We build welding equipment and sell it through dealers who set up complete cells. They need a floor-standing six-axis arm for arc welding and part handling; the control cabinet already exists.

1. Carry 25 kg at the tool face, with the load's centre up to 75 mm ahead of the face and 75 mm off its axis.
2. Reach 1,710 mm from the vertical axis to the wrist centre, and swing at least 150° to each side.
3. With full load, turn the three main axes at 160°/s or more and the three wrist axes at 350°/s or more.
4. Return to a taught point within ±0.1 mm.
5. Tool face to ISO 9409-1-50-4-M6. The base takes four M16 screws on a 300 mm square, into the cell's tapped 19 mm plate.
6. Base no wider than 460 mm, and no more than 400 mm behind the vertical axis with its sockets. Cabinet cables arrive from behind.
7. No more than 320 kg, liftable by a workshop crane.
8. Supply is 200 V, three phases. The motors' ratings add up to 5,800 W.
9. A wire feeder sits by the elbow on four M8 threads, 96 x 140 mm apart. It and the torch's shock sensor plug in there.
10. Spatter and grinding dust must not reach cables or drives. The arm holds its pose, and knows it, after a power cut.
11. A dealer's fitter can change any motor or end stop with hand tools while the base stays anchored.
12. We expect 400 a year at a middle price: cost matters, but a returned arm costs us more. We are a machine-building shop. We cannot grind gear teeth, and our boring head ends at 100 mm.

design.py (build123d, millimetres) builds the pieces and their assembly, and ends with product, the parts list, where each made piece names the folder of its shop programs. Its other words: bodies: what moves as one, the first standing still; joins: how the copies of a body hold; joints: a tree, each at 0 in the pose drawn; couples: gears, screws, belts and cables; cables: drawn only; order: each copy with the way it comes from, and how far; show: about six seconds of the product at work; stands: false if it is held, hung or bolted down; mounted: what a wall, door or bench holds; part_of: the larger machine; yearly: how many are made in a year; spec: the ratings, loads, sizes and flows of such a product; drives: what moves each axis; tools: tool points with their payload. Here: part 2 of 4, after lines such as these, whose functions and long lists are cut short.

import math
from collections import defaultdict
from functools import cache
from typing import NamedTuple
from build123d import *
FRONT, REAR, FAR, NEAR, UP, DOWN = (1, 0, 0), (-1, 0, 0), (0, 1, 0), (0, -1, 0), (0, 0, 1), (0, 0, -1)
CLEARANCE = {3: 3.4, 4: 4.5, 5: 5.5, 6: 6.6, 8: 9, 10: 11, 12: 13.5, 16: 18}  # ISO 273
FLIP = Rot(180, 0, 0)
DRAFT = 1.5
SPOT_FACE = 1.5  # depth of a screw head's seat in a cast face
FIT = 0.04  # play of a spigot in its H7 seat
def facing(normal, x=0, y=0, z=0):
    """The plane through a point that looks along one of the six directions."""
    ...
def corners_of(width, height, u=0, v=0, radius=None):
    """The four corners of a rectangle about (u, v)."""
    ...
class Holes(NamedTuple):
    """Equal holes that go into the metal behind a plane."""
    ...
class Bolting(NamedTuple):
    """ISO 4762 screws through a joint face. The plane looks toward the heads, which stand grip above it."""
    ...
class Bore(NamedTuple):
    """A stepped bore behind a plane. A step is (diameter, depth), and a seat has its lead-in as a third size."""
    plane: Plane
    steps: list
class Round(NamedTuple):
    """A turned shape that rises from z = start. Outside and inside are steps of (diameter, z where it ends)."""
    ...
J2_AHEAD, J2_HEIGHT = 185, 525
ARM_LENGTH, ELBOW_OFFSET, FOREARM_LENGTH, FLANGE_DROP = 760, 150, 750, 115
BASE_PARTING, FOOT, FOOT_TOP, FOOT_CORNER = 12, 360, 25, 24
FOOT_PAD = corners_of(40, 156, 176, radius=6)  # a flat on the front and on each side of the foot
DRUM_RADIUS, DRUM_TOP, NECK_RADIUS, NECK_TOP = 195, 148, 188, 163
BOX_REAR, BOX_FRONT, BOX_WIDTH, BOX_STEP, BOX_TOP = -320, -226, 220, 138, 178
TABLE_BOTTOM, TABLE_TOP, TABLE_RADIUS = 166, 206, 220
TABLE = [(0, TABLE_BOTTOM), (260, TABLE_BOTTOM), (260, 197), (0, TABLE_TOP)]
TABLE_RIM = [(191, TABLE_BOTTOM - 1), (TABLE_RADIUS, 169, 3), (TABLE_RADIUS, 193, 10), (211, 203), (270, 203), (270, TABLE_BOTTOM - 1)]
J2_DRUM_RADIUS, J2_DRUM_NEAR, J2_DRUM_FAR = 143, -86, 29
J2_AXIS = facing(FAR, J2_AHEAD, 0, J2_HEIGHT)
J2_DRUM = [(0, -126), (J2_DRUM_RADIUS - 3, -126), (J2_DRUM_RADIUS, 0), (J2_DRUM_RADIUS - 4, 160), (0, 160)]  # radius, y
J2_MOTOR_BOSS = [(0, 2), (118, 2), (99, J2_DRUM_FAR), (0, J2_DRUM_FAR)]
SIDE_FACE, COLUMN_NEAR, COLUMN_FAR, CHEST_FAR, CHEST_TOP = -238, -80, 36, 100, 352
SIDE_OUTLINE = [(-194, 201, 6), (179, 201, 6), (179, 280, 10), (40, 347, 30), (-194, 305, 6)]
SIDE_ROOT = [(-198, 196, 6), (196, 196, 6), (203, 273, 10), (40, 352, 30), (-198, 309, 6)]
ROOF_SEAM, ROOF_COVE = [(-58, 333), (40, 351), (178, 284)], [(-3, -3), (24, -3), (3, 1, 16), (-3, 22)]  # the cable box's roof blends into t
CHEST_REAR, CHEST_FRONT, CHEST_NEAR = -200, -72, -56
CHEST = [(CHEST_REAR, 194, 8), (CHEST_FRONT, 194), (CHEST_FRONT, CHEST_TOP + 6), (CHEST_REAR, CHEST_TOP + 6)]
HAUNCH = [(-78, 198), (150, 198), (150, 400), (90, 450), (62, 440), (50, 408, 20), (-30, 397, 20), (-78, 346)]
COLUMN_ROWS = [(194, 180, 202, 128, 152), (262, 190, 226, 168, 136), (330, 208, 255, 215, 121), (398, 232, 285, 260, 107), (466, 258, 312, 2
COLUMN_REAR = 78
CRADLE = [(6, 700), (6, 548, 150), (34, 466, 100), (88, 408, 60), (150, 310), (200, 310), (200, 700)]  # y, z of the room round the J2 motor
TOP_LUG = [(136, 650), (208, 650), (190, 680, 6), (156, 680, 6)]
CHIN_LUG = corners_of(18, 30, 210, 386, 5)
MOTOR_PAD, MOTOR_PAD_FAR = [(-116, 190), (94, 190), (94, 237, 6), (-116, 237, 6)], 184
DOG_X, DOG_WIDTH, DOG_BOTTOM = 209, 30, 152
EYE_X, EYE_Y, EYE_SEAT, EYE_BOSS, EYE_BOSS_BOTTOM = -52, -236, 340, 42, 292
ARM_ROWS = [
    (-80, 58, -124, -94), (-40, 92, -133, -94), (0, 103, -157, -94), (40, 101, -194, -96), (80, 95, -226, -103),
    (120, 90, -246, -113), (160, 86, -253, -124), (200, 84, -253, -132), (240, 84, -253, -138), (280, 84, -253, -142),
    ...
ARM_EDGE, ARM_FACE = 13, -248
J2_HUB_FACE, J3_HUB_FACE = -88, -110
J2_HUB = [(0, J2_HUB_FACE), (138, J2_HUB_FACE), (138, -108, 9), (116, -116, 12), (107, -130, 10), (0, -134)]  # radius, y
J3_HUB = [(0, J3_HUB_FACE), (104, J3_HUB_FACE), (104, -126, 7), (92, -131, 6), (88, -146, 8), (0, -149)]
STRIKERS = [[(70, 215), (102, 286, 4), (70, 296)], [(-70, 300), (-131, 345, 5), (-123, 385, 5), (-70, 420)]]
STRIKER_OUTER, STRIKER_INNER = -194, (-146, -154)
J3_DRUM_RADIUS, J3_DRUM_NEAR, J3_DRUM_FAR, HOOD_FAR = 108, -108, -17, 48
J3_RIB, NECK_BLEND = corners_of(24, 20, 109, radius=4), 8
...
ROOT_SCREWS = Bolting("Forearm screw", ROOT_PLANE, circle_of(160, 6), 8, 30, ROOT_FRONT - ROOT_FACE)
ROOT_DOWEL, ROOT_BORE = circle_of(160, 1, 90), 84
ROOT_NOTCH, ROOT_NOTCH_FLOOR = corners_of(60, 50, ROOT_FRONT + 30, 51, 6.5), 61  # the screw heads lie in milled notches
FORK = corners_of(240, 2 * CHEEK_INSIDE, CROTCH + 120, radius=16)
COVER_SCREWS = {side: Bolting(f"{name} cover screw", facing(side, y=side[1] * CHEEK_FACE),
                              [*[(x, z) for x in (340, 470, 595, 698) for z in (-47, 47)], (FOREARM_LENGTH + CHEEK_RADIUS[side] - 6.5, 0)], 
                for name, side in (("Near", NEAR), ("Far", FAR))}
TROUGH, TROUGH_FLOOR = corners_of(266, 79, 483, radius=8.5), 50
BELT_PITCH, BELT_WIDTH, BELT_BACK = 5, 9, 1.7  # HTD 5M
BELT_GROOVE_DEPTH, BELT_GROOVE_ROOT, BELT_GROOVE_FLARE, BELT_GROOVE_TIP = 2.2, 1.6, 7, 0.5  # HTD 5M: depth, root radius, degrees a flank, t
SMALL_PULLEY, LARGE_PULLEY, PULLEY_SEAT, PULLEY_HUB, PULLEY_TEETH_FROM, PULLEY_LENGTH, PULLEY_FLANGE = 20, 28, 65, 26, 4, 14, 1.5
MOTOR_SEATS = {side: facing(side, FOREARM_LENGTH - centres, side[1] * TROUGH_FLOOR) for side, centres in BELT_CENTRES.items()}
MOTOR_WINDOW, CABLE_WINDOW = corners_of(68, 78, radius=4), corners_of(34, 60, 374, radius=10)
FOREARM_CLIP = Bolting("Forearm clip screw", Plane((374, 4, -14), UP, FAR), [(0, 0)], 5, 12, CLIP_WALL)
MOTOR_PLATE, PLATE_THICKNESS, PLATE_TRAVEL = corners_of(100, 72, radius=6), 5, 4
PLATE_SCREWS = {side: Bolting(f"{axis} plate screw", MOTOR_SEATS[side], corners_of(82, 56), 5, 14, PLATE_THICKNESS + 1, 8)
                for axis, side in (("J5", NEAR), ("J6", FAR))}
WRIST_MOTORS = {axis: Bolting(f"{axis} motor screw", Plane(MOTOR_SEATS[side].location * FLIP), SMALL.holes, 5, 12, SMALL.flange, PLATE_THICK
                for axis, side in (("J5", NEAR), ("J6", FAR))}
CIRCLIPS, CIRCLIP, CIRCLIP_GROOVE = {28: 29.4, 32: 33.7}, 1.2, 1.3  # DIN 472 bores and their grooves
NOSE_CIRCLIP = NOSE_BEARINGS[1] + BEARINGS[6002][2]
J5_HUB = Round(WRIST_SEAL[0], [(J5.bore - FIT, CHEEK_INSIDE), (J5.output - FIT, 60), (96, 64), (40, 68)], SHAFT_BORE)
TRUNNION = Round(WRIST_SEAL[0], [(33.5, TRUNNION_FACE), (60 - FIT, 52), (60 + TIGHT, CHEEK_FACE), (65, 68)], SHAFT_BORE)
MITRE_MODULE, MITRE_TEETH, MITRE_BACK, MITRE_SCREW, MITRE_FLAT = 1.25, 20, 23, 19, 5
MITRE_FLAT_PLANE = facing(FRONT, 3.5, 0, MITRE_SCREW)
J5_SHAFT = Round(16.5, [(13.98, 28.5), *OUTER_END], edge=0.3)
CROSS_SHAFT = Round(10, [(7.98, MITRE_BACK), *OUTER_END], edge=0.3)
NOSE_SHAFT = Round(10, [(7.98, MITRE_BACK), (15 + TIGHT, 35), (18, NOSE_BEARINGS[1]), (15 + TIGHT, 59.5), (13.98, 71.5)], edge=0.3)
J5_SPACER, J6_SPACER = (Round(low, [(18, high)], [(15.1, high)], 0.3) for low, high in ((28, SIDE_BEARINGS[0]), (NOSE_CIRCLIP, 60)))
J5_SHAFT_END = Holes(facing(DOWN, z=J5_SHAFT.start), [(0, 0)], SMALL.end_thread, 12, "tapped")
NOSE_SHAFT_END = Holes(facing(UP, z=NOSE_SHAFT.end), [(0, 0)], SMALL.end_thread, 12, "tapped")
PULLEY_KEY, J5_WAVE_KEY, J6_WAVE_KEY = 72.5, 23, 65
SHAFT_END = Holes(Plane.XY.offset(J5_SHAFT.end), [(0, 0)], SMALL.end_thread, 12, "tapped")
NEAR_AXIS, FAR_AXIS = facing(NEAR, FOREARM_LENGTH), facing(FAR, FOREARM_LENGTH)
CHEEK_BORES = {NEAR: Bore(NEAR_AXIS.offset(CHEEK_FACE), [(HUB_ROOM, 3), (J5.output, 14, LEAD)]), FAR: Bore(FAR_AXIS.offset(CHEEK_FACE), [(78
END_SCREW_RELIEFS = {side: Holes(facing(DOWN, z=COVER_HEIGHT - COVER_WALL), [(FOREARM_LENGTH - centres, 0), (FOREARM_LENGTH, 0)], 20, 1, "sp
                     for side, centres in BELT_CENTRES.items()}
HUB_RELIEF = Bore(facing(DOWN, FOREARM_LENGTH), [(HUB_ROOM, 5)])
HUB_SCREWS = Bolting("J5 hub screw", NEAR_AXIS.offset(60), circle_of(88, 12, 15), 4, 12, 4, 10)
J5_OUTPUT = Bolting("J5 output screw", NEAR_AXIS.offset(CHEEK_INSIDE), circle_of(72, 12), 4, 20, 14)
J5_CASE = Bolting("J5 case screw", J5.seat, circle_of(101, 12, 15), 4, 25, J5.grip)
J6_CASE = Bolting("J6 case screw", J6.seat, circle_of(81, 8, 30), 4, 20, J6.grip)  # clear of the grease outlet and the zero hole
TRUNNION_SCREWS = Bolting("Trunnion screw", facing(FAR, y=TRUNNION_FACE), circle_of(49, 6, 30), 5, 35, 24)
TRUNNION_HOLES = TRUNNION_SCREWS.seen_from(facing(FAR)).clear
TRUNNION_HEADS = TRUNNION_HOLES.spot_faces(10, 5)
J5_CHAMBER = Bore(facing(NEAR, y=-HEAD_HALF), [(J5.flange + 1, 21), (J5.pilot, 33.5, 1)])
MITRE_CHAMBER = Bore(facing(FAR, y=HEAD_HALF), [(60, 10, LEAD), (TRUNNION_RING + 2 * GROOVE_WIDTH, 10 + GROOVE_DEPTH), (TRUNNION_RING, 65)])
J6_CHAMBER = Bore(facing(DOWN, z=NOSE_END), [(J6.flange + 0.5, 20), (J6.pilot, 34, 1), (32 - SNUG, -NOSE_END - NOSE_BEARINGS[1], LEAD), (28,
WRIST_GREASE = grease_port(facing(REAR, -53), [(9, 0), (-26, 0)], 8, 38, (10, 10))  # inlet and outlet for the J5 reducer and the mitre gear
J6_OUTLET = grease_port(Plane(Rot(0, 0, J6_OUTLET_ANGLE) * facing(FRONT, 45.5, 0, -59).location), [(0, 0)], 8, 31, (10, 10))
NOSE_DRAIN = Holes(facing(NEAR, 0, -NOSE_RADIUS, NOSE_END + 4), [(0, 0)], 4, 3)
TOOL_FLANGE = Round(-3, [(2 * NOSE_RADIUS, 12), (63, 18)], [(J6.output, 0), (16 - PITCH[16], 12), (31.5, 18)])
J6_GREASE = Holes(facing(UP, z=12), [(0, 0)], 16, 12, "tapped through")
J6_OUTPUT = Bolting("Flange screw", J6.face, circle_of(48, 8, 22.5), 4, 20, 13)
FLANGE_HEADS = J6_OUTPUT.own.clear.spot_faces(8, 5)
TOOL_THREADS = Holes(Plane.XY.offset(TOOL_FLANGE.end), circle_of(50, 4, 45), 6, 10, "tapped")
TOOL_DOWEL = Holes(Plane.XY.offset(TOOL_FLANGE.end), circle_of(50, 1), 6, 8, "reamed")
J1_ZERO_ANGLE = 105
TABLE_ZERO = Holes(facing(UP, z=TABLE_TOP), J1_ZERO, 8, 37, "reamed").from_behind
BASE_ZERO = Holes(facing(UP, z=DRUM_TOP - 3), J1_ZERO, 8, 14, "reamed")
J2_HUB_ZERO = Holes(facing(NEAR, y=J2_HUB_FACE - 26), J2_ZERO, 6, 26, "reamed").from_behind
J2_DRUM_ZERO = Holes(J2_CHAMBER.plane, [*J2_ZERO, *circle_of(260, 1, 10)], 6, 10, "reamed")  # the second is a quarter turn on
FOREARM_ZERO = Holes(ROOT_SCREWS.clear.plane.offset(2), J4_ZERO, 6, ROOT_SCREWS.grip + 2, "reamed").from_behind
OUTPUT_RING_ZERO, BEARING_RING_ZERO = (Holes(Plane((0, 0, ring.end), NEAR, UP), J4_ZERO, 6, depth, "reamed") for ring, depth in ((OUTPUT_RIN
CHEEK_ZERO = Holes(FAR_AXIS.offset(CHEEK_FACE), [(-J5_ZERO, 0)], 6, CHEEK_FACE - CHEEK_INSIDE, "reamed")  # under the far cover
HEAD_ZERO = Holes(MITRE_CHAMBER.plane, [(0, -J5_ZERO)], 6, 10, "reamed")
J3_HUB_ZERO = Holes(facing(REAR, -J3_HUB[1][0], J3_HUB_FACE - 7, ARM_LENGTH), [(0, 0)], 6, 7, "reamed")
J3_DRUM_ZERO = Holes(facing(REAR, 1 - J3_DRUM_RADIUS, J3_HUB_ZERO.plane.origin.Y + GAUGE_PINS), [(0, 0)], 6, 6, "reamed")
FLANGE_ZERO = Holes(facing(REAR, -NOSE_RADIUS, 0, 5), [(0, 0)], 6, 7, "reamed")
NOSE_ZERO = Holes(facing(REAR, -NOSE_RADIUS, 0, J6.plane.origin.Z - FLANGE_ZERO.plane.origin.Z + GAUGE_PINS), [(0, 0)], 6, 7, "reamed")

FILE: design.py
# Pairs of screws on the rims of J2, J3 and J5 show the zeros from afar
MARK_SCREWS = [Bolting(f"{axis} mark screw", plane, [(0, -7), (0, 7)], 4, 6, 0) for axis, plane in (
    ("J2", facing(FRONT, J2_HUB[1][0] - 1, J2_HUB_FACE - 7)), ("J3", facing(FRONT, J3_HUB[1][0] - 1, J3_HUB_FACE - 7, ARM_LENGTH)),
    ("J5", Plane((FOREARM_LENGTH - 9, (CHEEK_INSIDE + CHEEK_FACE) / 2, -CHEEK_HALF), FAR, DOWN)))]


# ---------------------------------------------------------------- Sketches and features

ON_Z = (Align.CENTER, Align.CENTER, Align.MIN)


def outline(corners):
    """A face in the xy plane from corners (u, v) or (u, v, radius)."""
    points = [corner[:2] for corner in corners]
    clockwise = sum(a[0] * b[1] - a[1] * b[0] for a, b in zip(points, points[1:] + points[:1])) < 0
    with BuildSketch() as sketch:
        Polygon(*(points[::-1] if clockwise else points), align=None)
        for u, v, *radius in corners:
            if radius:
                fillet(sketch.vertices().sort_by_distance((u, v, 0))[0], radius[0])
    return sketch.face()


def section(low, high, half, low_radius, high_radius):
    """A rounded section from u = low to high, whose ends lean in by the draft on both sides of v = 0."""
    lean = half * math.tan(math.radians(DRAFT))
    side = [(high - lean, half, high_radius), (low + lean, half, low_radius)]
    return outline([(high, 0), *side, (low, 0), *[(u, -v, radius) for u, v, radius in reversed(side)]])


def keyhole(start, half, radius, corner):
    """The forearm's side view: a strip from x = start that flows into a round head on the J5 axis."""
    with BuildSketch() as sketch:
        with Locations((FOREARM_LENGTH, 0)):
            Rectangle(FOREARM_LENGTH - start, 2 * half, align=(Align.MAX, Align.CENTER))
            Circle(radius)
        ends, waist = sketch.vertices().group_by(Axis.X)[:2]
        fillet(waist, 40)
        fillet(sketch.vertices().group_by(Axis.X)[0], corner)
    return sketch.face()


def drafted(plane, corners, ahead, behind=0, edge=0):
    """A block that tapers away from a parting plane, ahead of it and behind it, with rounded outer edges."""
    with BuildPart() as block:
        for length, turn in ((ahead, 1), (behind, -1)):
            if length:
                with BuildPart(mode=Mode.PRIVATE) as half:
                    extrude(outline([(u, turn * v, *radius) for u, v, *radius in corners]), length, taper=DRAFT)
                    if edge and length > edge:
                        fillet(half.edges().group_by(Axis.Z)[-1], edge)
                add(half.part if turn > 0 else FLIP * half.part)
    return plane.location * block.part


def spun(corners, plane=Plane.XY):
    """A solid of revolution about the plane's normal, from corners (radius, height) or (radius, height, rounding)."""
    with BuildPart() as solid:
        revolve(Plane.XZ * outline(corners), Axis.Z)
    return plane.location * solid.part


def tube(bore, d, low, high, plane=Plane.XY):
    return spun([(bore / 2, low), (d / 2, low), (d / 2, high), (bore / 2, high)], plane)


def turned(shape):
    inside = shape.contour(inner=True) or [(0, shape.start), (0, shape.end)]
    return spun(shape.contour() + inside[::-1])


def cut(*solids):
    for solid in solids:
        add(solid, mode=Mode.SUBTRACT)


def blend(solid, radius):
    """Joins a solid to the part that is being built, with a fillet along the seam."""
    add(solid)
    fillet(edges(Select.NEW), radius)


def drill(*patterns):
    """Cuts patterns of holes in the part that is being built. A thread is plain, with its tap drill running on."""
    for holes in patterns:
        radius = holes.d / 2
        wall = [(0, 0), (radius, 0), (radius, -holes.depth)]
        if holes.drill_depth > holes.depth:
            core = radius - (holes.pitch if holes.kind == "tapped" else 0.2) / 2
            wall += [(core, -holes.depth), (core, -holes.drill_depth), (0, -holes.drill_depth - core * math.tan(math.radians(20)))]
        else:
            wall.append((0, -holes.depth))
        tool = spun(wall)
        add([place * tool for place in holes.places], mode=Mode.SUBTRACT)


def bore(*bores):
    """Cuts stepped bores in the part that is being built."""
    for plane, steps in bores:
        wall, top = [(0, 0)], 0
        for d, depth, *lead in steps:
            wall += [(d / 2 + lead[0], -top), (d / 2, -top - lead[0])] if lead else [(d / 2, -top)]
            wall.append((d / 2, -depth))
            top = depth
        cut(spun([*wall, (0, -top)], plane))


def face_off(plane, corners, height=20):
    """Cuts away what stands above a machined face."""
    extrude(plane * outline(corners), height, mode=Mode.SUBTRACT)


# ---------------------------------------------------------------- The links as they leave the sand


@cache
def base_skin():
    parting = facing(UP, z=BASE_PARTING)
    box_middle, box_length = (BOX_REAR + BOX_FRONT) / 2, BOX_FRONT - BOX_REAR
    with BuildPart() as skin:
        add(spun([(0, 0), (DRUM_RADIUS - 0.3, 0), (DRUM_RADIUS, BASE_PARTING), (DRUM_RADIUS - 3, DRUM_TOP, 2),
                  (NECK_RADIUS, DRUM_TOP), (NECK_RADIUS - 0.5, NECK_TOP), (0, NECK_TOP)]))
        add(drafted(parting, corners_of(FOOT, FOOT, radius=FOOT_CORNER), FOOT_TOP - BASE_PARTING, edge=3))
        add(drafted(parting, corners_of(FOOT, FOOT, radius=FOOT_CORNER), 0, BASE_PARTING))
        add([Rot(0, 0, angle) * drafted(parting, FOOT_PAD, FOOT_TOP - 1 - BASE_PARTING, BASE_PARTING) for angle in (-90, 0, 90)])
        cove = spun([(DRUM_RADIUS - 2, FOOT_TOP - 1), (DRUM_RADIUS + 12, FOOT_TOP - 1), (DRUM_RADIUS + 0.5, FOOT_TOP + 0.5, 5), (DRUM_RADIUS - 2, FOOT_TOP + 14)])
        add(cove & drafted(parting, corners_of(FOOT - 6, FOOT - 6), DRUM_TOP))
        add(drafted(parting, corners_of(180, BOX_WIDTH + 4, BOX_REAR + 85, radius=8), BOX_STEP - BASE_PARTING, 3, edge=4))
        add(drafted(parting, corners_of(box_length + 9, BOX_WIDTH - 4, box_middle - 1.5, radius=8), BOX_TOP - BASE_PARTING))
        add(Rot(0, 0, J1_ZERO_ANGLE) * drafted(parting, corners_of(44, 30, 200, radius=9), DRUM_TOP - 1 - BASE_PARTING, 3))  # the rib for J1's zero
        cut(spun([(0, J1_PILOT.plane.origin.Z), (98, J1_PILOT.plane.origin.Z), (100, DECK_TOP, 5), (NECK_RADIUS - 11, DECK_TOP, 8),
                  (NECK_RADIUS - 9, NECK_TOP + 1), (0, NECK_TOP + 1)]))
    return skin.part


def column_section(row, wall=0):
    """A level section of the shoulder's column: two arcs meet at the front, and the corners are rounded."""
    z, near_x, front, far_x, far_y = row
    near, nose, far = (near_x - wall, COLUMN_NEAR - 2 + wall), (front - wall, 0), (far_x - wall, far_y - wall)
    rear = COLUMN_REAR + wall
    with BuildSketch() as sketch:
        with BuildLine():
            TangentArc(nose, near, tangent=(0, -1))
            TangentArc(nose, far, tangent=(0, 1))
            Polyline(far, (rear + 5, far[1]), (rear - 2, near[1]), near)
        make_face()
        for corner, radius in ((near, 36), (far, 22)):
            fillet(sketch.vertices().sort_by_distance((*corner, 0))[0], radius - wall)
    return Plane.XY.offset(z) * sketch.face()


def j1_motor_lands(low, high):
    return [Pos(u, v) * tube(0, d, low, high, J1_MOTOR.plane) for u, v, d in J1_MOTOR_LANDS]


def eye_boss():
    return spun([(0, EYE_BOSS_BOTTOM), (EYE_BOSS / 2, EYE_BOSS_BOTTOM + 1, 8), (EYE_BOSS / 2, EYE_SEAT), (0, EYE_SEAT)], facing(UP, EYE_X, EYE_Y))


@cache
def shoulder_skin():
    parting = facing(NEAR)
    with BuildPart() as skin:
        loft([column_section(row) for row in COLUMN_ROWS])
        blend(spun(J2_DRUM, J2_AXIS), 20)
        blend(spun(TABLE), 10)
        cut(spun(TABLE_RIM), spun([(0, J2_DRUM_FAR - 2), (102, J2_DRUM_FAR - 2, 1), (108, 170), (0, 170)], J2_AXIS))
        extrude(facing(FRONT) * outline(CRADLE), 400, mode=Mode.SUBTRACT)
        face_off(facing(NEAR, J2_AHEAD, J2_DRUM_NEAR, J2_HEIGHT), corners_of(400, 400), 50)
        add(spun(J2_MOTOR_BOSS, J2_AXIS))
        add(drafted(parting, HAUNCH, -COLUMN_NEAR, COLUMN_FAR, edge=6))
        add(drafted(parting, CHEST, -CHEST_NEAR, CHEST_FAR, edge=5))
        cable_box = loft([facing(NEAR, y=SIDE_FACE) * outline(SIDE_OUTLINE), facing(NEAR, y=-50) * outline(SIDE_ROOT)])
        add(Pos(0, 0, -6) * cable_box & tube(0, 2 * TABLE_RADIUS - 14, TABLE_BOTTOM, TABLE_TOP - 4))
        with BuildLine(facing(NEAR, y=COLUMN_NEAR), mode=Mode.PRIVATE) as seam:
            FilletPolyline(ROOF_SEAM, radius=SIDE_ROOT[3][2])
        sweep(Plane(seam.line @ 0, x_dir=NEAR, z_dir=-(seam.line % 0)) * outline(ROOF_COVE), seam.line)
        add(drafted(parting, MOTOR_PAD, 0, MOTOR_PAD_FAR, edge=3))
        add(j1_motor_lands(-22, 0))
        add(tube(0, 2 * SEAL_BOSS_RADIUS, SHOULDER_FLOOR, GEAR_CASE_TOP))
        add(drafted(parting, TOP_LUG, -J2_DRUM_NEAR, CRADLE[0][0]))
        add(drafted(facing(NEAR, y=-40), CHIN_LUG, -J2_DRUM_NEAR - 40))
        add(drafted(parting, corners_of(19, 30, DOG_X, DOG_BOTTOM + 15, 3), DOG_WIDTH / 2, DOG_WIDTH / 2, edge=2))
        add(eye_boss())
    return skin.part


def arm_plane(z):
    return Plane((0, 0, z), x_dir=FAR, z_dir=UP)

@cache
def lower_arm_skin():
    with BuildPart() as skin:
        loft([arm_plane(z) * section(outer, inner, half, ARM_EDGE, ARM_EDGE) for z, half, outer, inner in ARM_ROWS])
        blend(spun(J2_HUB, facing(FAR)), 6)
        blend(spun(J3_HUB, facing(FAR, z=ARM_LENGTH)), 6)
        for striker, inner in zip(STRIKERS, STRIKER_INNER):
            taper = extrude(arm_plane(0) * section(STRIKER_OUTER, inner, 140, 1, 1), ARM_LENGTH, mode=Mode.PRIVATE)
            add(taper & extrude(facing(NEAR) * outline(striker), -ARM_FACE, mode=Mode.PRIVATE))
    return skin.part


@cache
def j3_drum():
    return spun([(0, J3_DRUM_NEAR), (J3_DRUM_RADIUS - 2, J3_DRUM_NEAR), (J3_DRUM_RADIUS + 1, 0), (0, 0)], facing(FAR))


def elbow_plane(x):
    return Plane((x, 0, 0), x_dir=UP, z_dir=FRONT)


@cache
def elbow_skin():
    parting = facing(NEAR)
    with BuildPart() as skin:
        loft([elbow_plane(x) * section(low, high, half, below, above) for x, half, low, high, below, above in ELBOW_ROWS])
        add(drafted(parting, ELBOW_NECK, -J3_DRUM_NEAR - 2, HOOD_FAR, edge=16))
        fillet(skin.edges(Select.NEW).filter_by_position(Axis.X, ELBOW_REAR + 5, ELBOW_FRONT), NECK_BLEND)
        add(j3_drum())
        add(drafted(parting, J3_RIB, -J3_DRUM_NEAR - 1, edge=1))
        add(drafted(parting, FEEDER_SHELF, SHELF_HALF, SHELF_HALF))
        extrude(ELBOW_REAR_PLANE * outline(ELBOW_REAR_SEAT), -4)
        box = outline(ELBOW_BOX)
        loft([facing(NEAR, y=ELBOW_SIDE) * box, facing(NEAR, y=ELBOW_BOX_FAR) * Face(box.outer_wire().offset_2d(3, kind=Kind.INTERSECTION))])
    return skin.part


@cache
def forearm_skin():
    with BuildPart() as skin:
        loft([facing(FRONT, x) * section(-half, half, high, radius, radius) for x, half, high, radius in BELLY_ROWS])
        blend(spun([(0, ROOT_FACE), (ROOT_RADIUS, ROOT_FACE), (ROOT_RADIUS, ROOT_FRONT, 4), (0, ROOT_FRONT + 5)], facing(FRONT)), 8)
        for side, radius in CHEEK_RADIUS.items():
            extrude(facing(side) * keyhole(ROOT_FACE + 6, CHEEK_HALF, radius, 2), CHEEK_FACE)
    return skin.part


@cache
def wrist_head_skin():
    with BuildPart() as skin:
        add(spun(HEAD_BARREL, facing(FAR)))
        blend(spun(HEAD_NOSE), 6)
    return skin.part


# ---------------------------------------------------------------- The rooms that the cores leave


def inset(corners, wall):
    """The outline of the corners, moved inward by a wall."""
    return Face(outline([corner[:2] for corner in corners]).outer_wire().offset_2d(-wall, kind=Kind.INTERSECTION))


def bosses(bolting, d, depth):
    """Metal round the tapped holes of a cover."""
    return [place * spun([(0, 3), (d / 2, 3), (d / 2, -depth, d / 2 - 1), (0, -depth)]) for place in bolting.tapped.places]


def cuff_notch(cuff, length):
    """A round-bottomed notch for a conduit's cuff, open toward its cover."""
    with BuildPart() as notch:
        with BuildSketch(cuff):
            with Locations((CUFF_SEAT / 2, 0)):
                SlotCenterToCenter(CUFF_SEAT, CUFF_SEAT)
            Rectangle(CUFF_SEAT + 20, 2 * CUFF_SEAT, mode=Mode.INTERSECT)
        extrude(amount=length / 2, both=True)
    return notch.part


@cache
def base_room():
    inner = DRUM_RADIUS - BASE_WALL
    with BuildPart() as room:
        extrude(facing(UP, z=SILL_TOP) * outline(corners_of(140, 192, BOX_REAR + 88, radius=8)), TUNNEL_HEIGHT)
        cut(tube(0, 2 * DRUM_RADIUS, 0, DRUM_TOP), *bosses(STOP_SCREWS, 28, 38))
        extrude(facing(UP, z=SILL_TOP) * outline(corners_of(66, 188, BOX_REAR + 51, radius=8)), BOX_TOP - 20 - SILL_TOP)
        add(spun([(0, 0), (SILL_RADIUS, 0), (SILL_RADIUS, SILL_TOP), (inner, SILL_TOP, 6), (inner - 1, DECK_UNDER + 1, 8),
                  (92, DECK_UNDER + 1), (89, DECK_UNDER - 3), (27, DECK_UNDER - 3), (27, 120), (0, 120)]))
        extrude(facing(REAR, -150, 0, SILL_TOP + TUNNEL_HEIGHT / 2) * outline(corners_of(TUNNEL_WIDTH, TUNNEL_HEIGHT, radius=12)), 70)
        extrude(REAR_PLANE.offset(10) * outline(REAR_WINDOW), -40)
        extrude(LID_PLANE.offset(4) * outline(LID_WINDOW), -30)
        extrude(BASE_BRACKET.plane.offset(3) * outline(BRACKET_PAD), -25, mode=Mode.SUBTRACT)
        for angle in (45, 135, 225, 315):
            rib = Rot(0, 0, angle) * (facing(NEAR) * outline([(94, DECK_TOP), (94, DECK_UNDER - 2), (inner + 2, 40), (inner + 2, DECK_TOP)]))
            extrude(rib, 6, both=True, mode=Mode.SUBTRACT)
    return room.part


def stop_slot():
    with BuildPart() as slot:
        extrude(STOP_SEAT.offset(STOP_POCKET_DEPTH) * outline(STOP_SLOT), STOP_TOP)
    return slot.part


@cache
def shoulder_room():
    """The cable box, the chest, the haunch and the column are one hollow round the gear case."""
    wall = SHOULDER_WALL
    with BuildPart() as room:
        loft([column_section(row, wall) for row in COLUMN_ROWS])
        extrude(facing(FRONT, 0, -wall, -wall / 2) * outline(CRADLE), 400, mode=Mode.SUBTRACT)
        loft([SIDE_PLANE * inset(SIDE_OUTLINE, wall), facing(NEAR, y=-46) * inset(SIDE_ROOT, wall)])
        extrude(facing(NEAR, y=COLUMN_FAR - wall) * inset(HAUNCH, wall + 2), COLUMN_FAR - COLUMN_NEAR - 2 * wall, dir=NEAR)
        chest = [(CHEST_REAR + wall + 2, 200), (CHEST_FRONT - wall - 2, 200), (CHEST_FRONT - wall - 2, CHEST_TOP - 18), (CHEST_REAR + wall + 2, CHEST_TOP - 18)]
        extrude(facing(NEAR, y=CHEST_FAR - wall) * outline(chest), CHEST_FAR - CHEST_NEAR - 2 * wall)
        extrude(facing(NEAR, y=COLUMN_FAR - wall) * outline(corners_of(60, CHEST_TOP - 218, CHEST_FRONT, CHEST_TOP / 2 + 91)), COLUMN_FAR - CHEST_NEAR - 2 * wall)
        extrude(TOP_PLANE.offset(8) * outline(TOP_WINDOW), -30)
        add(cuff_notch(SHOULDER_CUFF, 30))
        cut(tube(0, 700, 150, SHOULDER_FLOOR), spun(J2_DRUM, J2_AXIS), *bosses(SIDE_SCREWS, 20, 26), *bosses(SIDE_BOLTS, 26, 36))
        cut(spun([(0, 200), (GEAR_CASE_RADIUS, 200), (GEAR_CASE_RADIUS, 226, 10), (60, 228, 6), (SEAL_BOSS_RADIUS, GEAR_CASE_TOP, 4), (0, GEAR_CASE_TOP)]))
        cut(spun(EYE_BOSS_INSIDE, facing(UP, EYE_X, EYE_Y)))
        cut(*[tube(0, J2_STOP_SEAT + 2 * wall, -J2_STOP_FLOOR, 10, stop.plane) for stop in J2_STOPS])
        extrude(SHOULDER_BRACKET.plane.offset(3) * outline(BRACKET_PAD), -60, mode=Mode.SUBTRACT)
    return room.part


def table_pocket():
    """The ring under the turntable; the J1 pinion's case stands in it."""
    return spun(TABLE_POCKET) - tube(0, 84, 0, TABLE_TOP, facing(UP, 0, J1_CENTRES))


def arm_scoop(rows):
    with BuildPart() as scoop:
        loft([arm_plane(z) * section(ARM_FACE - 40, floor, half, 5, 14) for z, half, floor in rows])
    return scoop.part


def arm_scoops():
    """The bosses of the cover's corner screws stand in them."""
    return [arm_scoop(rows) - bosses(ARM_SCREWS, 20, 26) for rows in SCOOP_ROWS]


def conduit_way(cuff, mouth):
    """A cuff's round seat, and the slot in which its conduit swings on the way out to the scoop."""
    span = mouth - cuff.origin.Z
    with BuildPart() as way:
        with BuildSketch(cuff.offset(math.copysign(ARM_BULKHEAD / 2, span))):
            SlotOverall(MOUTH_WIDTH, CUFF_SEAT, rotation=90)
        extrude(amount=span + math.copysign(CUFF_LENGTH, span))
        add(tube(0, CUFF_SEAT, -CUFF_LENGTH / 2 - 2, CUFF_LENGTH / 2 + 2, cuff))
    return way.part


@cache
def arm_room():
    """The hollow of the box. It runs on under the floors of both scoops, and opens only at two hand windows and the conduits' mouths."""
    wall = ARM_WALL
    with BuildPart() as room:
        loft([arm_plane(z) * section(ARM_FACE + ARM_OUTER_WALL, inner - wall, half - wall, 6, 6) for z, half, _, inner in ARM_ROWS[4:-3]])
        cut(*[arm_scoop([(z, half + 4 * wall, floor + wall) for z, half, floor in rows]) for rows in SCOOP_ROWS])
        cut(tube(0, HUB_WELLS[0].steps[0][0] + 2 * wall, ARM_FACE, 0, facing(FAR)))
        for z in (*ARM_MOUTHS, *[cuff.origin.Z for cuff in ARM_CUFFS]):
            extrude(arm_plane(z) * outline(corners_of(142, 200, ARM_FACE)), ARM_BULKHEAD / 2, both=True, mode=Mode.SUBTRACT)
        cut(*bosses(ARM_SCREWS, 20, 26), *[tube(0, 30, -24, 10, stop.plane) for stop in J3_STOPS])
        add([conduit_way(cuff, mouth) for cuff, mouth in zip(ARM_CUFFS, ARM_MOUTHS)])
        for bracket in ARM_BRACKETS:
            extrude(bracket.plane.offset(3) * outline(BRACKET_RIB), -50, mode=Mode.SUBTRACT)
            extrude(bracket.plane.offset(BRACKET_EYE) * outline(HAND_WINDOW), 50)
    return room.part


@cache
def elbow_room():
    """The motor room behind the J4 gear case, and the cable box beside it."""
    wall, j4_axis = ELBOW_WALL, facing(FRONT, z=ELBOW_OFFSET)
    with BuildPart() as room:
        loft([elbow_plane(x) * section(low + wall, high - wall, half - wall, below - wall + 4, above - wall + 4) for x, half, low, high, below, above in ELBOW_ROWS])
        extrude(facing(FRONT, ELBOW_REAR + 18, 0, ELBOW_OFFSET) * outline(corners_of(300, 300)), 108, mode=Mode.INTERSECT)
        extrude(facing(NEAR) * outline(corners_of(2 * (74 + wall), 2 * (74 + wall), radius=30)), 120, both=True, mode=Mode.SUBTRACT)
        extrude(facing(NEAR, y=HOOD_FAR - wall - 2) * outline(NECK_ROOM), HOOD_FAR - J3_DRUM_NEAR - 2 * wall - 6)
        extrude(ELBOW_SIDE_PLANE * inset(ELBOW_BOX, wall - 1), ELBOW_BOX_FAR - ELBOW_SIDE - wall, dir=FAR)
        cut(tube(0, 2 * J3_DRUM_RADIUS, J3_DRUM_NEAR, J3_DRUM_FAR + wall, facing(FAR)), *bosses(ELBOW_SIDE_SCREWS, 20, 26))
        cut(spun([(0, 137), (45, 137, 4), (45, 166, 4), (78, 166, 6), (78, 204), (112, 204), (112, 240), (0, 240)], j4_axis))
        extrude(J4_MOTOR.plane.offset(3) * outline(corners_of(100, 70, 15, radius=8)), -80, mode=Mode.SUBTRACT)
        cut(spun([(0, 2), (7, 2), (11, -60), (0, -60)], ELBOW_CLIP.plane))
        extrude(FEEDER_PLANE.offset(-14) * outline(corners_of(200, 90, 0, 10)), 40, mode=Mode.SUBTRACT)
        extrude(ELBOW_REAR_PLANE * outline(ELBOW_REAR_WINDOW), -24)
        cut(tube(0, CUFF_SEAT + 2 * (wall - 1), -2 * CUFF_LENGTH, CUFF_LENGTH / 2, ELBOW_CUFF))  # the cuff's saddle
        add(tube(0, CUFF_SEAT, -2 * CUFF_LENGTH - 4, CUFF_LENGTH / 2 + 2, ELBOW_CUFF))
    return room.part


def j3_motor_room():
    with BuildPart() as room:
        extrude(facing(NEAR, y=J3_DRUM_FAR + 2) * outline(J3_MOTOR_ROOM), -140)
    return room.part


@cache
def forearm_room():
    with BuildPart() as room:
        extrude(facing(FRONT, 328) * outline(corners_of(2 * TROUGH_FLOOR - 16, 96, radius=10)), CROTCH - 8 - 328)
        add(tube(0, ROOT_BORE, -RECESS, 40, ROOT_PLANE))
        for seat in MOTOR_SEATS.values():
            extrude(seat.offset(-TROUGH_FLOOR) * outline(MOTOR_WINDOW), CHEEK_FACE + 1, both=True)
        extrude(facing(NEAR) * outline(CABLE_WINDOW), CHEEK_FACE + 1, both=True)
        extrude(FOREARM_CLIP.plane.offset(-1) * outline(corners_of(60, 18, -21, radius=8)), -18, mode=Mode.SUBTRACT)
        cut(tube(0, 14, -2, 2, FOREARM_CLIP.plane))
    return room.part


# ---------------------------------------------------------------- Links


def cable_entry(screws):
    """Cuts the seat, the window and the threads for a split frame in the part that is being built."""
    face_off(screws.plane, ENTRY_SEAT, 3)
    face_off(screws.plane.offset(-screws.wall - 1), ENTRY_WINDOW, screws.wall + 1)
    drill(screws.tapped)


def make_base():
    with BuildPart() as base:
        add(base_skin())
        cut(base_room(), stop_slot())
        face_off(REAR_PLANE, corners_of(240, 200))
        face_off(LID_PLANE, corners_of(120, 240))
        bore(J1_PILOT, DECK_SEAT, SLEEVE_GROOVE, FLOOR_RECESS)
        face_off(BASE_BRACKET.plane, BRACKET_PAD, 4)
        face_off(STOP_SEAT, STOP_POCKET, STOP_POCKET_DEPTH)
        drill(ANCHOR_HOLES, ANCHOR_SEATS, J1_OUTPUT.clear, J1_DOWEL, STOP_SCREWS.tapped, J1_INLET, BASE_EARTH.tapped, BASE_ZERO, BASE_ZERO.spot_faces(14))
        drill(SLEEVE_SCREWS.tapped, FLOOR_SCREWS.tapped, REAR_SCREWS.tapped, LID_SCREWS.tapped, BASE_BRACKET.tapped)
    return base.part


def make_shoulder():
    with BuildPart() as shoulder:
        add(shoulder_skin())
        cut(shoulder_room(), table_pocket())
        bore(J1_CHAMBER, J1_MOTOR_BORE, J2_CHAMBER, J2_MOTOR_BORE)
        face_off(TOP_PLANE, TOP_SEAT, 10)
        face_off(SHOULDER_BRACKET.plane, BRACKET_PAD, 4)
        drill(J1_CASE.tapped, J2_CASE.tapped, J1_MOTOR.tapped, J2_MOTOR.tapped, *J1_GREASE, *J2_GREASE)
        drill(SIDE_SCREWS.tapped, SIDE_BOLTS.tapped, TOP_SCREWS.tapped, SHOULDER_BRACKET.tapped, *FITTING_HOLES, DRUM_HOLE, DRUM_HOLE.spot_faces(8))
        drill(*EYE_HOLES, *EYE_SEATS, TABLE_ZERO, TABLE_ZERO.spot_faces(14), J2_DRUM_ZERO)
        cable_entry(SHOULDER_ENTRY)
        drill(*J2_STOPS, *[stop.spot_faces(J2_STOP_SEAT, 12) for stop in J2_STOPS])
    return shoulder.part


def make_lower_arm():
    with BuildPart() as arm:
        add(lower_arm_skin())
        cut(*arm_scoops(), arm_room())
        face_off(ARM_PLANE, corners_of(220, 600, 0, 350))
        bore(*HUB_PILOTS, *HUB_WELLS)
        add(tube(0, J3_PLUG_BOSS[0], 0, J3_PLUG_BOSS[1], J3_OUTPUT.clear.plane))
        for bracket in ARM_BRACKETS:
            face_off(bracket.plane, BRACKET_PAD, 4)
            drill(bracket.tapped)
        drill(J2_OUTPUT.clear, J3_OUTPUT.clear, J2_DOWEL, J3_DOWEL, *HUB_GREASE[0], *HUB_GREASE[1])
        drill(ARM_SCREWS.tapped, *J3_STOPS, J3_STOPS[0].spot_faces(36), J3_STOPS[1].spot_faces(44), J2_HUB_ZERO, J3_HUB_ZERO)
        for marks in MARK_SCREWS[:2]:
            drill(marks.tapped, marks.tapped.spot_faces(8))
    return arm.part

def make_elbow():
    with BuildPart() as elbow:
        add(elbow_skin())
        cut(j3_motor_room(), elbow_room())
        bore(J3_CHAMBER, J3_MOTOR_BORE, J4_CHAMBER, J4_MOTOR_BORE, FEEDER_WAY)
        face_off(J3_MOTOR.plane, J3_MOTOR_SEAT, 3)
        face_off(J4_MOTOR.plane, J4_MOTOR_SEAT, 4)
        face_off(FEEDER_PLANE, FEEDER_SEAT)
        face_off(SHELF_HOLES.plane, SHELF_SEAT, 6)
        drill(J3_CASE.tapped, J3_MOTOR.tapped, *J3_GREASE, J4_CASE.tapped, J4_MOTOR.tapped, RING_SCREWS.tapped)
        drill(ELBOW_SIDE_SCREWS.tapped, ELBOW_REAR_SCREWS.tapped, FEEDER_SCREWS.tapped, SENSOR_WAY, SHELF_HOLES)
        drill(*J4_INLET, ELBOW_CLIP.tapped, ELBOW_CLIP.tapped.spot_faces(16), J3_DRUM_ZERO)
        cable_entry(ELBOW_ENTRY)
    return elbow.part


def make_forearm():
    with BuildPart() as forearm:
        add(forearm_skin())
        add(ROOT_PLANE.location * turned(Round(-RECESS, [(ROOT_SPIGOT - FIT, 1)])))
        cut(forearm_room())
        extrude(outline(FORK), 70, both=True, mode=Mode.SUBTRACT)
        for side, cover in COVER_SCREWS.items():
            face_off(cover.plane, corners_of(40, 200, ROOT_FRONT + 20), 30)
            face_off(facing(side).offset(TROUGH_FLOOR), TROUGH)
            bore(CHEEK_BORES[side])
            drill(cover.tapped, PLATE_SCREWS[side].tapped)
        for way in (UP, DOWN):
            for hand in (1, -1):
                face_off(facing(way).offset(ROOT_NOTCH_FLOOR), [(x, hand * y, radius) for x, y, radius in ROOT_NOTCH], 30)
        drill(HUB_SCREWS.tapped, ROOT_SCREWS.clear, FOREARM_DOWEL, FOREARM_ZERO, CHEEK_ZERO)
        drill(FOREARM_CLIP.tapped, FOREARM_CLIP.tapped.spot_faces(16), MARK_SCREWS[2].tapped, MARK_SCREWS[2].tapped.spot_faces(8))
    return forearm.part


def make_wrist_head():
    with BuildPart() as head:
        add(wrist_head_skin())
        bore(J5_CHAMBER, MITRE_CHAMBER, J6_CHAMBER)
        cut(tube(0, CIRCLIPS[32], NOSE_CIRCLIP, NOSE_CIRCLIP + CIRCLIP_GROOVE, facing(DOWN)))
        drill(J5_CASE.tapped, J6_CASE.tapped, TRUNNION_SCREWS.tapped, *WRIST_GREASE, *J6_OUTLET, HEAD_ZERO, NOSE_ZERO, NOSE_DRAIN)
    return head.part


@cache
def bearing_ring_skin():
    radius, back, height = BEARING_RING.outside[-1][0] / 2, BEARING_RING.start, BEARING_RING.end
    with BuildPart() as skin:
        add(spun([(0, back), (radius, back), (radius - height * math.tan(math.radians(DRAFT)), height), (0, height)]))
        add(drafted(Plane.XY.offset(back), RING_LUG, height - 4, edge=2))
    return skin.part


def make_bearing_ring():
    with BuildPart() as ring:
        add(turned(BEARING_RING._replace(outside=[(240, BEARING_RING.end)])))
        add(bearing_ring_skin(), mode=Mode.INTERSECT)
        drill(RING_SCREWS.own.clear, RING_HEADS, *J4_OUTLET, BEARING_RING_ZERO, RING_LUG_HOLE)
    return ring.part


# ---------------------------------------------------------------- Cast covers


def crown(side, wall):
    """The long dome of a belt cover, or with a wall the room under it."""
    radius = CHEEK_RADIUS[side]
    with BuildPart() as dome:
        loft([keyhole(COVER_START + 2 + 2.5 * wall, 43 - wall, radius - 10.5 - wall, 16 - wall),
              Plane.XY.offset(COVER_HEIGHT - wall) * keyhole(COVER_START + 24 + wall / 2, 34 - 0.7 * wall, radius - 19 - 0.7 * wall, 16 - wall)])
        fillet(dome.edges().group_by(Axis.Z)[-1], 9 - wall)
    return dome.part


@cache
def forearm_cover_skin(side):
    with BuildPart() as skin:
        extrude(keyhole(COVER_START, CHEEK_HALF, CHEEK_RADIUS[side], 8), COVER_FLANGE, taper=2 * DRAFT)
        fillet(skin.edges().group_by(Axis.Z)[-1], 1.5)
        blend(crown(side, 0), 2)
    return skin.part


def cover_holes(side):
    return Holes(Plane.XY.offset(COVER_SCREWS[side].grip - GASKET), COVER_SCREWS[side].points, CLEARANCE[5], COVER_SCREWS[side].grip - GASKET)


def forearm_cover(side):
    with BuildPart() as cover:
        add(forearm_cover_skin(side))
        cut(crown(side, COVER_WALL))
        drill(cover_holes(side), cover_holes(side).spot_faces(10), END_SCREW_RELIEFS[side])
        if side == NEAR:
            bore(HUB_RELIEF)
    return cover.part


def make_near_cover():
    return forearm_cover(NEAR)


def make_far_cover():
    return forearm_cover(FAR)


def gasket(side):
    with BuildPart() as sheet:
        extrude(keyhole(COVER_START, CHEEK_HALF, CHEEK_RADIUS[side], 8), GASKET_SHEET)
        extrude(keyhole(COVER_START + 18, 40, CHEEK_RADIUS[side] - 14, 8), GASKET_SHEET, mode=Mode.SUBTRACT)
        drill(COVER_SCREWS[side].own.clear)
    return sheet.part


def make_near_gasket():
    return gasket(NEAR)


def make_far_gasket():
    return gasket(FAR)


SPOUT, SPOUT_FROM, SPOUT_TO = Plane(ELBOW_SIDE_PLANE.location.inverse() * ELBOW_MOUTH.location), -34, 106


@cache
def elbow_cover_skin():
    """A flange with a raised panel, and a spout that clamps the conduit's cuff on the elbow's saddle."""
    radius = CUFF_SEAT / 2 + COVER_WALL
    arch = [(-60, radius + 3), (radius, radius, radius - 1), (radius, -radius, radius - 1), (-60, -radius - 3)]
    with BuildPart() as skin:
        extrude(outline(corners_of(600, 700)), ELBOW_SIDE_SCREWS.grip + SPOT_FACE)
        blend(drafted(Plane.XY, ELBOW_PANEL, 15, edge=5), 3)
        extrude(SPOUT.offset(SPOUT_FROM) * outline(arch), SPOUT_TO - SPOUT_FROM)
        add(drafted(Plane.XY, ELBOW_BOX, 60), mode=Mode.INTERSECT)
    return skin.part


@cache
def elbow_cover_room():
    with BuildPart() as room:
        add(tube(0, CUFF_SEAT, SPOUT_FROM, SPOUT_TO, SPOUT))
        split(bisect_by=Plane.XY)
        extrude(inset(ELBOW_PANEL, 7), 9, dir=UP, taper=10)
    return room.part


def make_elbow_cover():
    holes = ELBOW_SIDE_SCREWS.own.clear
    with BuildPart() as cover:
        add(elbow_cover_skin())
        cut(elbow_cover_room())
        drill(holes, holes.spot_faces(12))
    return cover.part


def hood(wall):
    """The wedge over the J4 motor and the cable loops, or with a wall the room under it."""
    with BuildPart() as wedge:
        loft([Plane.XY.offset(z - wall * (z > 0)) * outline(corners_of(width - 2 * wall, height - 2.4 * wall, 0, v, 18 - wall))
              for z, width, height, v in ELBOW_CAP_ROWS])
        fillet(wedge.edges().group_by(Axis.Z)[-1], 9 - wall)
    return wedge.part


@cache
def elbow_cap_skin():
    with BuildPart() as skin:
        add(drafted(Plane.XY, ELBOW_REAR_FLANGE, ELBOW_REAR_SCREWS.grip + SPOT_FACE, edge=2))
        blend(hood(0), 2)
    return skin.part


def make_elbow_cap():
    holes = ELBOW_REAR_SCREWS.own.clear
    with BuildPart() as cap:
        add(elbow_cap_skin())
        cut(hood(CAP_WALL))
        drill(holes, holes.spot_faces(10))
    return cap.part


# ---------------------------------------------------------------- Sheet metal


def plate(corners, bolting):
    """A flat cover as thick as the grip of its screws."""
    with BuildPart() as sheet:
        extrude(outline(corners), bolting.grip)
        drill(bolting.own.clear)
    return sheet.part


def make_battery_lid():
    with BuildPart() as lid:
        add(plate(LID, LID_SCREWS))
        drill(BATTERY_SCREWS.tapped, STANDOFF_HOLES)
    return lid.part


def make_top_cover():
    return plate(TOP_COVER, TOP_SCREWS)


def make_arm_cover():
    return plate(ARM_COVER, ARM_SCREWS)


def make_side_cover():
    with BuildPart() as cover:
        add(plate(SIDE_OUTLINE, SIDE_SCREWS))
        face_off(Plane.XY, EYE_NOTCH)
        drill(SIDE_BOLTS.own.clear)
    return cover.part


def make_floor_plate():
    with BuildPart() as sheet:
        with BuildSketch():
            Circle(FLOOR_PLATE / 2)
        extrude(amount=FLOOR_SCREWS.grip)
        drill(FLOOR_SCREWS.own.clear)
    return sheet.part


def make_connector_plate():
    with BuildPart() as sheet:
        add(plate(REAR_PLATE, REAR_SCREWS))
        for window in SOCKET_WINDOWS:
            face_off(Plane.XY, window)
        drill(SOCKET_SCREWS.tapped, NIPPLE_HOLE, EARTH_SCREW.tapped)
    return sheet.part


def make_socket_plate():
    with BuildPart() as sheet:
        add(plate(FEEDER_PLATE, FEEDER_SCREWS))
        drill(Holes(FEEDER_SOCKET_SCREWS.plane, [FEEDER_SOCKET], FEEDER_SHELL + 1, FEEDER_SCREWS.grip), FEEDER_SOCKET_SCREWS.tapped, SENSOR_SOCKET)
    return sheet.part


def make_motor_plate():
    with BuildPart() as sheet:
        with BuildSketch():
            add(outline(MOTOR_PLATE))
            Circle(SMALL.pilot / 2 + 0.2, mode=Mode.SUBTRACT)
            with Locations(*PLATE_SCREWS[NEAR].points):
                SlotCenterToCenter(PLATE_TRAVEL, CLEARANCE[5], mode=Mode.SUBTRACT)
        extrude(amount=PLATE_THICKNESS)
        drill(WRIST_MOTORS["J5"].flipped.tapped)
    return sheet.part


def make_harness_bracket():
    t, height = BRACKET_SHEET, BRACKET_EYE + BRACKET_WIDTH / 2
    angle = [(-BRACKET_FOOT, 0), (t / 2, 0, 2 * t), (t / 2, height), (-t / 2, height), (-t / 2, t, t), (-BRACKET_FOOT, t)]
    with BuildPart() as bracket:
        extrude(Plane.XZ * outline(angle), BRACKET_WIDTH / 2, both=True)
        fillet(bracket.edges().filter_by(Axis.X).group_by(Axis.Z)[-1], BRACKET_CORNER)
        drill(BASE_BRACKET.own.clear, Holes(facing(FRONT, t / 2), [(0, BRACKET_EYE)], BRACKET_HOLE, t))
        face_off(facing(FRONT, -t), corners_of(BRACKET_WIDTH, BRACKET_GAP, BRACKET_WIDTH / 2, BRACKET_EYE))
    return bracket.part


def make_clamp_ring():
    with BuildPart() as ring:
        add(turned(CLAMP_RING))
        drill(CLAMP_SCREWS.own.clear)
    return ring.part


# ---------------------------------------------------------------- Gears, pulleys, shafts and rings


def hob(gear):
    """Cuts the tooth gaps in the part that is being built. A tooth stands on +x."""
    pitch = gear.module * gear.teeth / 2
    base, root, pressure = pitch * math.cos(math.radians(20)), pitch - 1.25 * gear.module, math.radians(20)

    def flank(radius):
        roll = math.acos(min(base / radius, 1))
        half_gap = (math.pi * gear.module / 2 + gear.backlash) / (2 * pitch) + math.tan(roll) - roll - math.tan(pressure) + pressure
        return radius * math.cos(half_gap), radius * math.sin(half_gap)

    foot, middle, tip = flank(root), flank(pitch), flank(pitch + 1.1 * gear.module)
    with BuildSketch() as gap:
        with BuildLine():
            ThreePointArc(foot, middle, tip)
            mirror(about=Plane.XZ)
            for x, y in (foot, tip):
                Line((x, y), (x, -y))
        make_face()
    gaps = [Pos(0, 0, gear.low) * Rot(0, 0, 360 * (k + 0.5) / gear.teeth) * gap.face() for k in range(gear.teeth)]
    extrude(gaps, gear.high - gear.low, dir=UP, mode=Mode.SUBTRACT)


def keyway(key, low, high):
    """Broaches the hub that is being built."""
    extrude(Plane.XY.offset(low) * outline(corners_of(key.roof, key.width, key.roof / 2)), high - low, mode=Mode.SUBTRACT)


@cache
def make_key(key):
    with BuildPart() as bar:
        with BuildSketch(Plane.YZ.offset(key.floor)):
            SlotOverall(key.length, key.width, rotation=90)
        extrude(amount=key.width)
    return bar.part


def pinion(blank, teeth, key):
    with BuildPart() as gear:
        add(turned(blank))
        hob(teeth)
        keyway(key, blank.start, blank.end)
    return gear.part


def wheel(blank, teeth, bolting):
    with BuildPart() as gear:
        add(turned(blank))
        hob(teeth)
        drill(bolting.own.clear)
    return gear.part


def make_j1_pinion():
    return pinion(J1_PINION, J1_PINION_TEETH, LARGE.key)


def make_j4_pinion():
    return pinion(J4_PINION, J4_PINION_TEETH, SMALL.key)


def make_centre_gear():
    return wheel(CENTRE_GEAR, J1_WHEEL_TEETH, SUN_SCREWS)


def make_j4_wheel():
    return wheel(J4_WHEEL, J4_WHEEL_TEETH, J4_WHEEL_SCREWS)


def pulley_radius(teeth):
    return round(teeth * BELT_PITCH / (2 * math.pi) - 0.57, 2)  # the cords lie 0.57 above the tips


def pulley_blank(teeth):
    d = 2 * pulley_radius(teeth)
    return Round(0, [(PULLEY_HUB, PULLEY_TEETH_FROM - PULLEY_FLANGE), (round(d + 5), PULLEY_TEETH_FROM), (d, PULLEY_LENGTH)], [(SMALL.key.shaft, PULLEY_LENGTH)], 0.3)


def pulley_section(teeth):
    """HTD 5M teeth: round roots, flared flanks and rounded tips. A groove lies on +x."""
    rim = pulley_radius(teeth)
    with BuildSketch(mode=Mode.PRIVATE) as groove:
        with BuildLine():
            root = CenterArc((rim - BELT_GROOVE_DEPTH + BELT_GROOVE_ROOT, 0), BELT_GROOVE_ROOT, 90 + BELT_GROOVE_FLARE, 180 - 2 * BELT_GROOVE_FLARE)
            left, right = PolarLine(root @ 0, BELT_GROOVE_DEPTH, BELT_GROOVE_FLARE), PolarLine(root @ 1, BELT_GROOVE_DEPTH, -BELT_GROOVE_FLARE)
            Line(left @ 1, right @ 1)
        make_face()
    with BuildSketch(mode=Mode.PRIVATE) as toothed:
        Circle(rim)
        with PolarLocations(0, teeth):
            add(groove.sketch, mode=Mode.SUBTRACT)
        fillet(toothed.vertices().sort_by_distance((0, 0, 0))[-2 * teeth:], BELT_GROOVE_TIP)
    return toothed.face()


def pulley(teeth):
    with BuildPart() as part:
        add(turned(pulley_blank(teeth)))
        with BuildSketch(Plane.XY.offset(PULLEY_TEETH_FROM)):
            Circle(pulley_radius(teeth) + 1)
            add(pulley_section(teeth), mode=Mode.SUBTRACT)
        extrude(amount=PULLEY_LENGTH, mode=Mode.SUBTRACT)
        keyway(SMALL.key, 0, PULLEY_LENGTH)
    return part.part


def make_small_pulley():
    return pulley(SMALL_PULLEY)


def make_large_pulley():
    return pulley(LARGE_PULLEY)


def make_pulley_flange():
    with BuildPart() as disc:
        with BuildSketch():
            Circle(round(pulley_radius(SMALL_PULLEY) + 2.5))
            Circle(CLEARANCE[SMALL.end_thread] / 2, mode=Mode.SUBTRACT)
        extrude(amount=PULLEY_FLANGE)
    return disc.part


def wrist_shaft(blank, keys, flat, ends):
    with BuildPart() as shaft:
        add(turned(blank))
        cut(*[Pos(0, 0, z) * make_key(SMALL.key) for z in keys])
        if flat:
            face_off(MITRE_FLAT_PLANE, corners_of(10, MITRE_FLAT))
        drill(*ends)
    return shaft.part


def make_j5_shaft():
    return wrist_shaft(J5_SHAFT, [J5_WAVE_KEY, PULLEY_KEY], flat=False, ends=[J5_SHAFT_END, SHAFT_END])


def make_cross_shaft():
    return wrist_shaft(CROSS_SHAFT, [PULLEY_KEY], flat=True, ends=[SHAFT_END])


def make_nose_shaft():
    return wrist_shaft(NOSE_SHAFT, [J6_WAVE_KEY], flat=True, ends=[NOSE_SHAFT_END])


def make_j5_spacer():
    with BuildPart() as spacer:
        add(turned(J5_SPACER))
    return spacer.part


def make_j6_spacer():
    with BuildPart() as spacer:
        add(turned(J6_SPACER))
    return spacer.part


def make_motor_spacer():
    with BuildPart() as spacer:
        add(turned(MOTOR_SPACER))
    return spacer.part


def make_stop_block():
    with BuildPart() as block:
        extrude(facing(FRONT, -STOP_THICKNESS / 2) * outline(STOP_OUTLINE), STOP_THICKNESS)
        drill(STOP_SCREWS.own.clear)
    return block.part

def make_cable_sleeve():
    with BuildPart() as sleeve:
        add(turned(SLEEVE))
        drill(SLEEVE_SCREWS.own.clear)
    return sleeve.part


def make_cable_tube():
    with BuildPart() as guard:
        add(turned(J4_TUBE))
    return guard.part


OUTPUT_RING_PLANE = Plane(Pos(0, 0, -ELBOW_OFFSET) * J4.face.location)
RING_THREADS = ROOT_SCREWS.seen_from(OUTPUT_RING_PLANE).tapped
RING_DOWEL = Holes(RING_THREADS.plane, ROOT_DOWEL, DOWEL, DOWEL_END, "reamed")
CLAMP_THREADS = CLAMP_SCREWS.seen_from(J4.face).tapped
FOREARM_DOWEL = Holes(facing(REAR, ROOT_FACE), ROOT_DOWEL, DOWEL, DOWEL_END + 1, "reamed")


def make_output_ring():
    with BuildPart() as ring:
        add(turned(OUTPUT_RING))
        drill(J4_OUTPUT.own.clear, RING_THREADS, RING_DOWEL, CLAMP_THREADS, OUTPUT_RING_ZERO)
    return ring.part


def make_j5_hub():
    with BuildPart() as hub:
        add(turned(J5_HUB))
        drill(HUB_SCREWS.seen_from(NEAR_AXIS).clear, J5_OUTPUT.seen_from(NEAR_AXIS).clear)
    return hub.part


def make_trunnion():
    with BuildPart() as trunnion:
        add(turned(TRUNNION))
        drill(TRUNNION_HOLES, TRUNNION_HEADS)
    return trunnion.part


def make_tool_flange():
    with BuildPart() as flange:
        add(turned(TOOL_FLANGE))
        drill(J6_OUTPUT.own.clear, FLANGE_HEADS, TOOL_THREADS, TOOL_DOWEL, J6_GREASE, FLANGE_ZERO)
    return flange.part


def make_battery_board():
    with BuildPart() as board:
        extrude(outline(corners_of(*BOARD_SIZE)), BOARD_THICKNESS)
        drill(Holes(Plane.XY.offset(BOARD_THICKNESS), BOARD_HOLES, BOARD_HOLE, BOARD_THICKNESS))
    return board.part


# ---------------------------------------------------------------- Bought: motors; their bearings are part of the stator


def motor_section(frame):
    """A square with its corners notched for the flange screws."""
    half, notch = frame.square / 2, frame.square / 2 - frame.corner
    quarter = [(half, notch, 2), (notch, notch, frame.corner / 2.5), (notch, half, 2)]
    return outline([(*tuple(Vector(u, v).rotate(Axis.Z, 90 * k))[:2], radius) for k in range(4) for u, v, radius in quarter])


def motor_sockets(motor):
    """The mouths of the power socket and of the encoder socket, looking the way that the cables leave."""
    half = motor.frame.square / 2
    if motor.frame is SMALL:
        return [Plane((-6, half + 3.8, z), UP, REAR) for z in (-40, -86)]
    return [Plane((-half - 12, 0, 24 - motor.stator), UP, REAR), Plane((-half + 11, 0, -motor.stator - motor.brake - motor.encoder / 2), UP, REAR)]


def coupling_thread(plug, mouth=Plane.XY):
    return Holes(mouth, [(0, 0)], plug.nut, COUPLING_NUT)


def plug_nose(plug, oversize=0):
    width, *flat = plug.nose
    with BuildSketch() as nose:
        if flat:
            Rectangle(width, flat[0] + oversize)
        else:
            Circle((width + oversize) / 2)
        Rectangle(width / 2 + (0.8 if flat else 1.5), 2, align=(Align.MIN, Align.CENTER))  # the key
    return nose.face()


def add_socket(motor, number):
    plug, mouth = motor.frame.plugs[number], motor_sockets(motor)[number]
    width, *flat = plug.body
    if flat:
        extrude(mouth * outline(corners_of(width, flat[0] + 0.4)), -14)
    else:
        add(tube(0, plug.nut, -14, 0, mouth))
    extrude(mouth * plug_nose(plug), -9, mode=Mode.SUBTRACT)


@cache
def make_plug(plug):
    width, *flat = plug.body
    with BuildPart() as part:
        extrude(plug_nose(plug, oversize=0.08 if flat else -0.3), -8)
        if flat:
            extrude(outline(corners_of(*plug.body, radius=1)), plug.length)
        else:
            add(turned(Round(0, [(width, plug.length - 10), (width - 7, plug.length)], edge=1)))
            add(tube(plug.nut, width, -COUPLING_NUT, 1))
    return part.part


def face_groove(ring):
    """For an O-ring of that bore."""
    return tube(ring + CORD - GROOVE_WIDTH, ring + CORD + GROOVE_WIDTH, 0, GROOVE_DEPTH)


def make_stator(motor):
    frame = motor.frame
    journal = frame.key.shaft + 3.06
    with BuildPart() as stator:
        extrude(outline(corners_of(frame.square, frame.square, radius=frame.corner / 2.5)), -frame.flange)
        extrude(motor_section(frame), -motor.stator)
        add(turned(Round(-1, [(frame.pilot - FIT, frame.pilot_height)])))
        cut(tube(0, journal, -motor.stator, frame.pilot_height), tube(0, frame.square / 2 + 1, 10 - motor.stator, -frame.flange - 4))
        drill(Holes(Plane.XY, frame.holes, CLEARANCE[5 if frame is SMALL else 8], frame.flange))
        cut(FLIP * face_groove(frame.pilot + 2))
        if motor.sealed:
            bore(Bore(Plane.XY.offset(frame.pilot_height), [frame.seal[1:]]))
        add_socket(motor, 0)
    return stator.part


def make_brake(motor):
    frame, top = motor.frame, -motor.stator
    with BuildPart() as brake:
        extrude(Plane.XY.offset(top) * motor_section(frame), -motor.brake)
        cut(tube(0, frame.key.shaft + 5, top - motor.brake, top), tube(0, 0.6 * frame.square + 2, top - 8.2, top - 3.8))
    return brake.part


def make_encoder(motor):
    frame, top = motor.frame, -motor.stator - motor.brake
    size = 56 if frame is SMALL else 84
    with BuildPart() as encoder:
        extrude(Plane.XY.offset(top) * outline(corners_of(size, size, radius=23 if frame is SMALL else 8)), -motor.encoder)
        fillet(encoder.edges().group_by(Axis.Z)[0], 4)
        cut(tube(0, 0.4 * frame.square + 10, top - motor.encoder + 5, top))
        if frame is SMALL:
            with Locations((1, frame.square / 2, top - 8)):
                Box(14, 5, abs(top + 72), align=(Align.CENTER, Align.MIN, Align.MIN))
                Box(14, 6, 6, align=ON_Z)
        add_socket(motor, 1)
    return encoder.part


def rotor_thread(frame):
    return Holes(Plane.XY.offset(frame.shaft_end), [(0, 0)], frame.end_thread, 16, "tapped")


def make_rotor(motor):
    frame, brake = motor.frame, -motor.stator
    journal, tail = frame.key.shaft + 3, brake - motor.brake
    steps = [(0.4 * frame.square, tail - 7), (journal, brake - 8), (0.6 * frame.square, brake - 4), (journal, brake + 10.05),
             (frame.square / 2, -frame.flange - 4.05), (journal, frame.shoulder), (frame.key.shaft - 0.02, frame.shaft_end)]
    with BuildPart() as rotor:
        add(turned(Round(tail - 9, steps, edge=0.3)))  # code disc, brake disc, magnets and shaft end
        cut(Pos(0, 0, frame.key_z) * make_key(frame.key))
        drill(rotor_thread(frame))
    return rotor.part


# ---------------------------------------------------------------- Bought: reducers; teeth, pins and eccentricity are left out

CASE_SCREWS = {"J1": J1_CASE, "J2": J2_CASE, "J3": J3_CASE, "J4": J4_CASE, "J5": J5_CASE, "J6": J6_CASE}
OUTPUT_SCREWS = {"J1": J1_OUTPUT, "J2": J2_OUTPUT, "J3": J3_OUTPUT, "J4": J4_OUTPUT, "J5": J5_OUTPUT, "J6": J6_OUTPUT}
MOTOR_SCREWS = {"J1": J1_MOTOR, "J2": J2_MOTOR, "J3": J3_MOTOR, "J4": J4_MOTOR, **WRIST_MOTORS}
DOWELS = {"J1": J1_DOWEL, "J2": J2_DOWEL, "J3": J3_DOWEL}
CASE_FROM, SEAL_TO, FRONT_PLATE, PLANETS_TO, REAR_PLATE_THICKNESS, MAIN_BEARING = 10, 16, 28, 35, 14, 10
INPUT_PINION, INPUT_HUB, CRANK_JOURNAL, ECCENTRIC, POST = 20, 34, 16, 28, 24
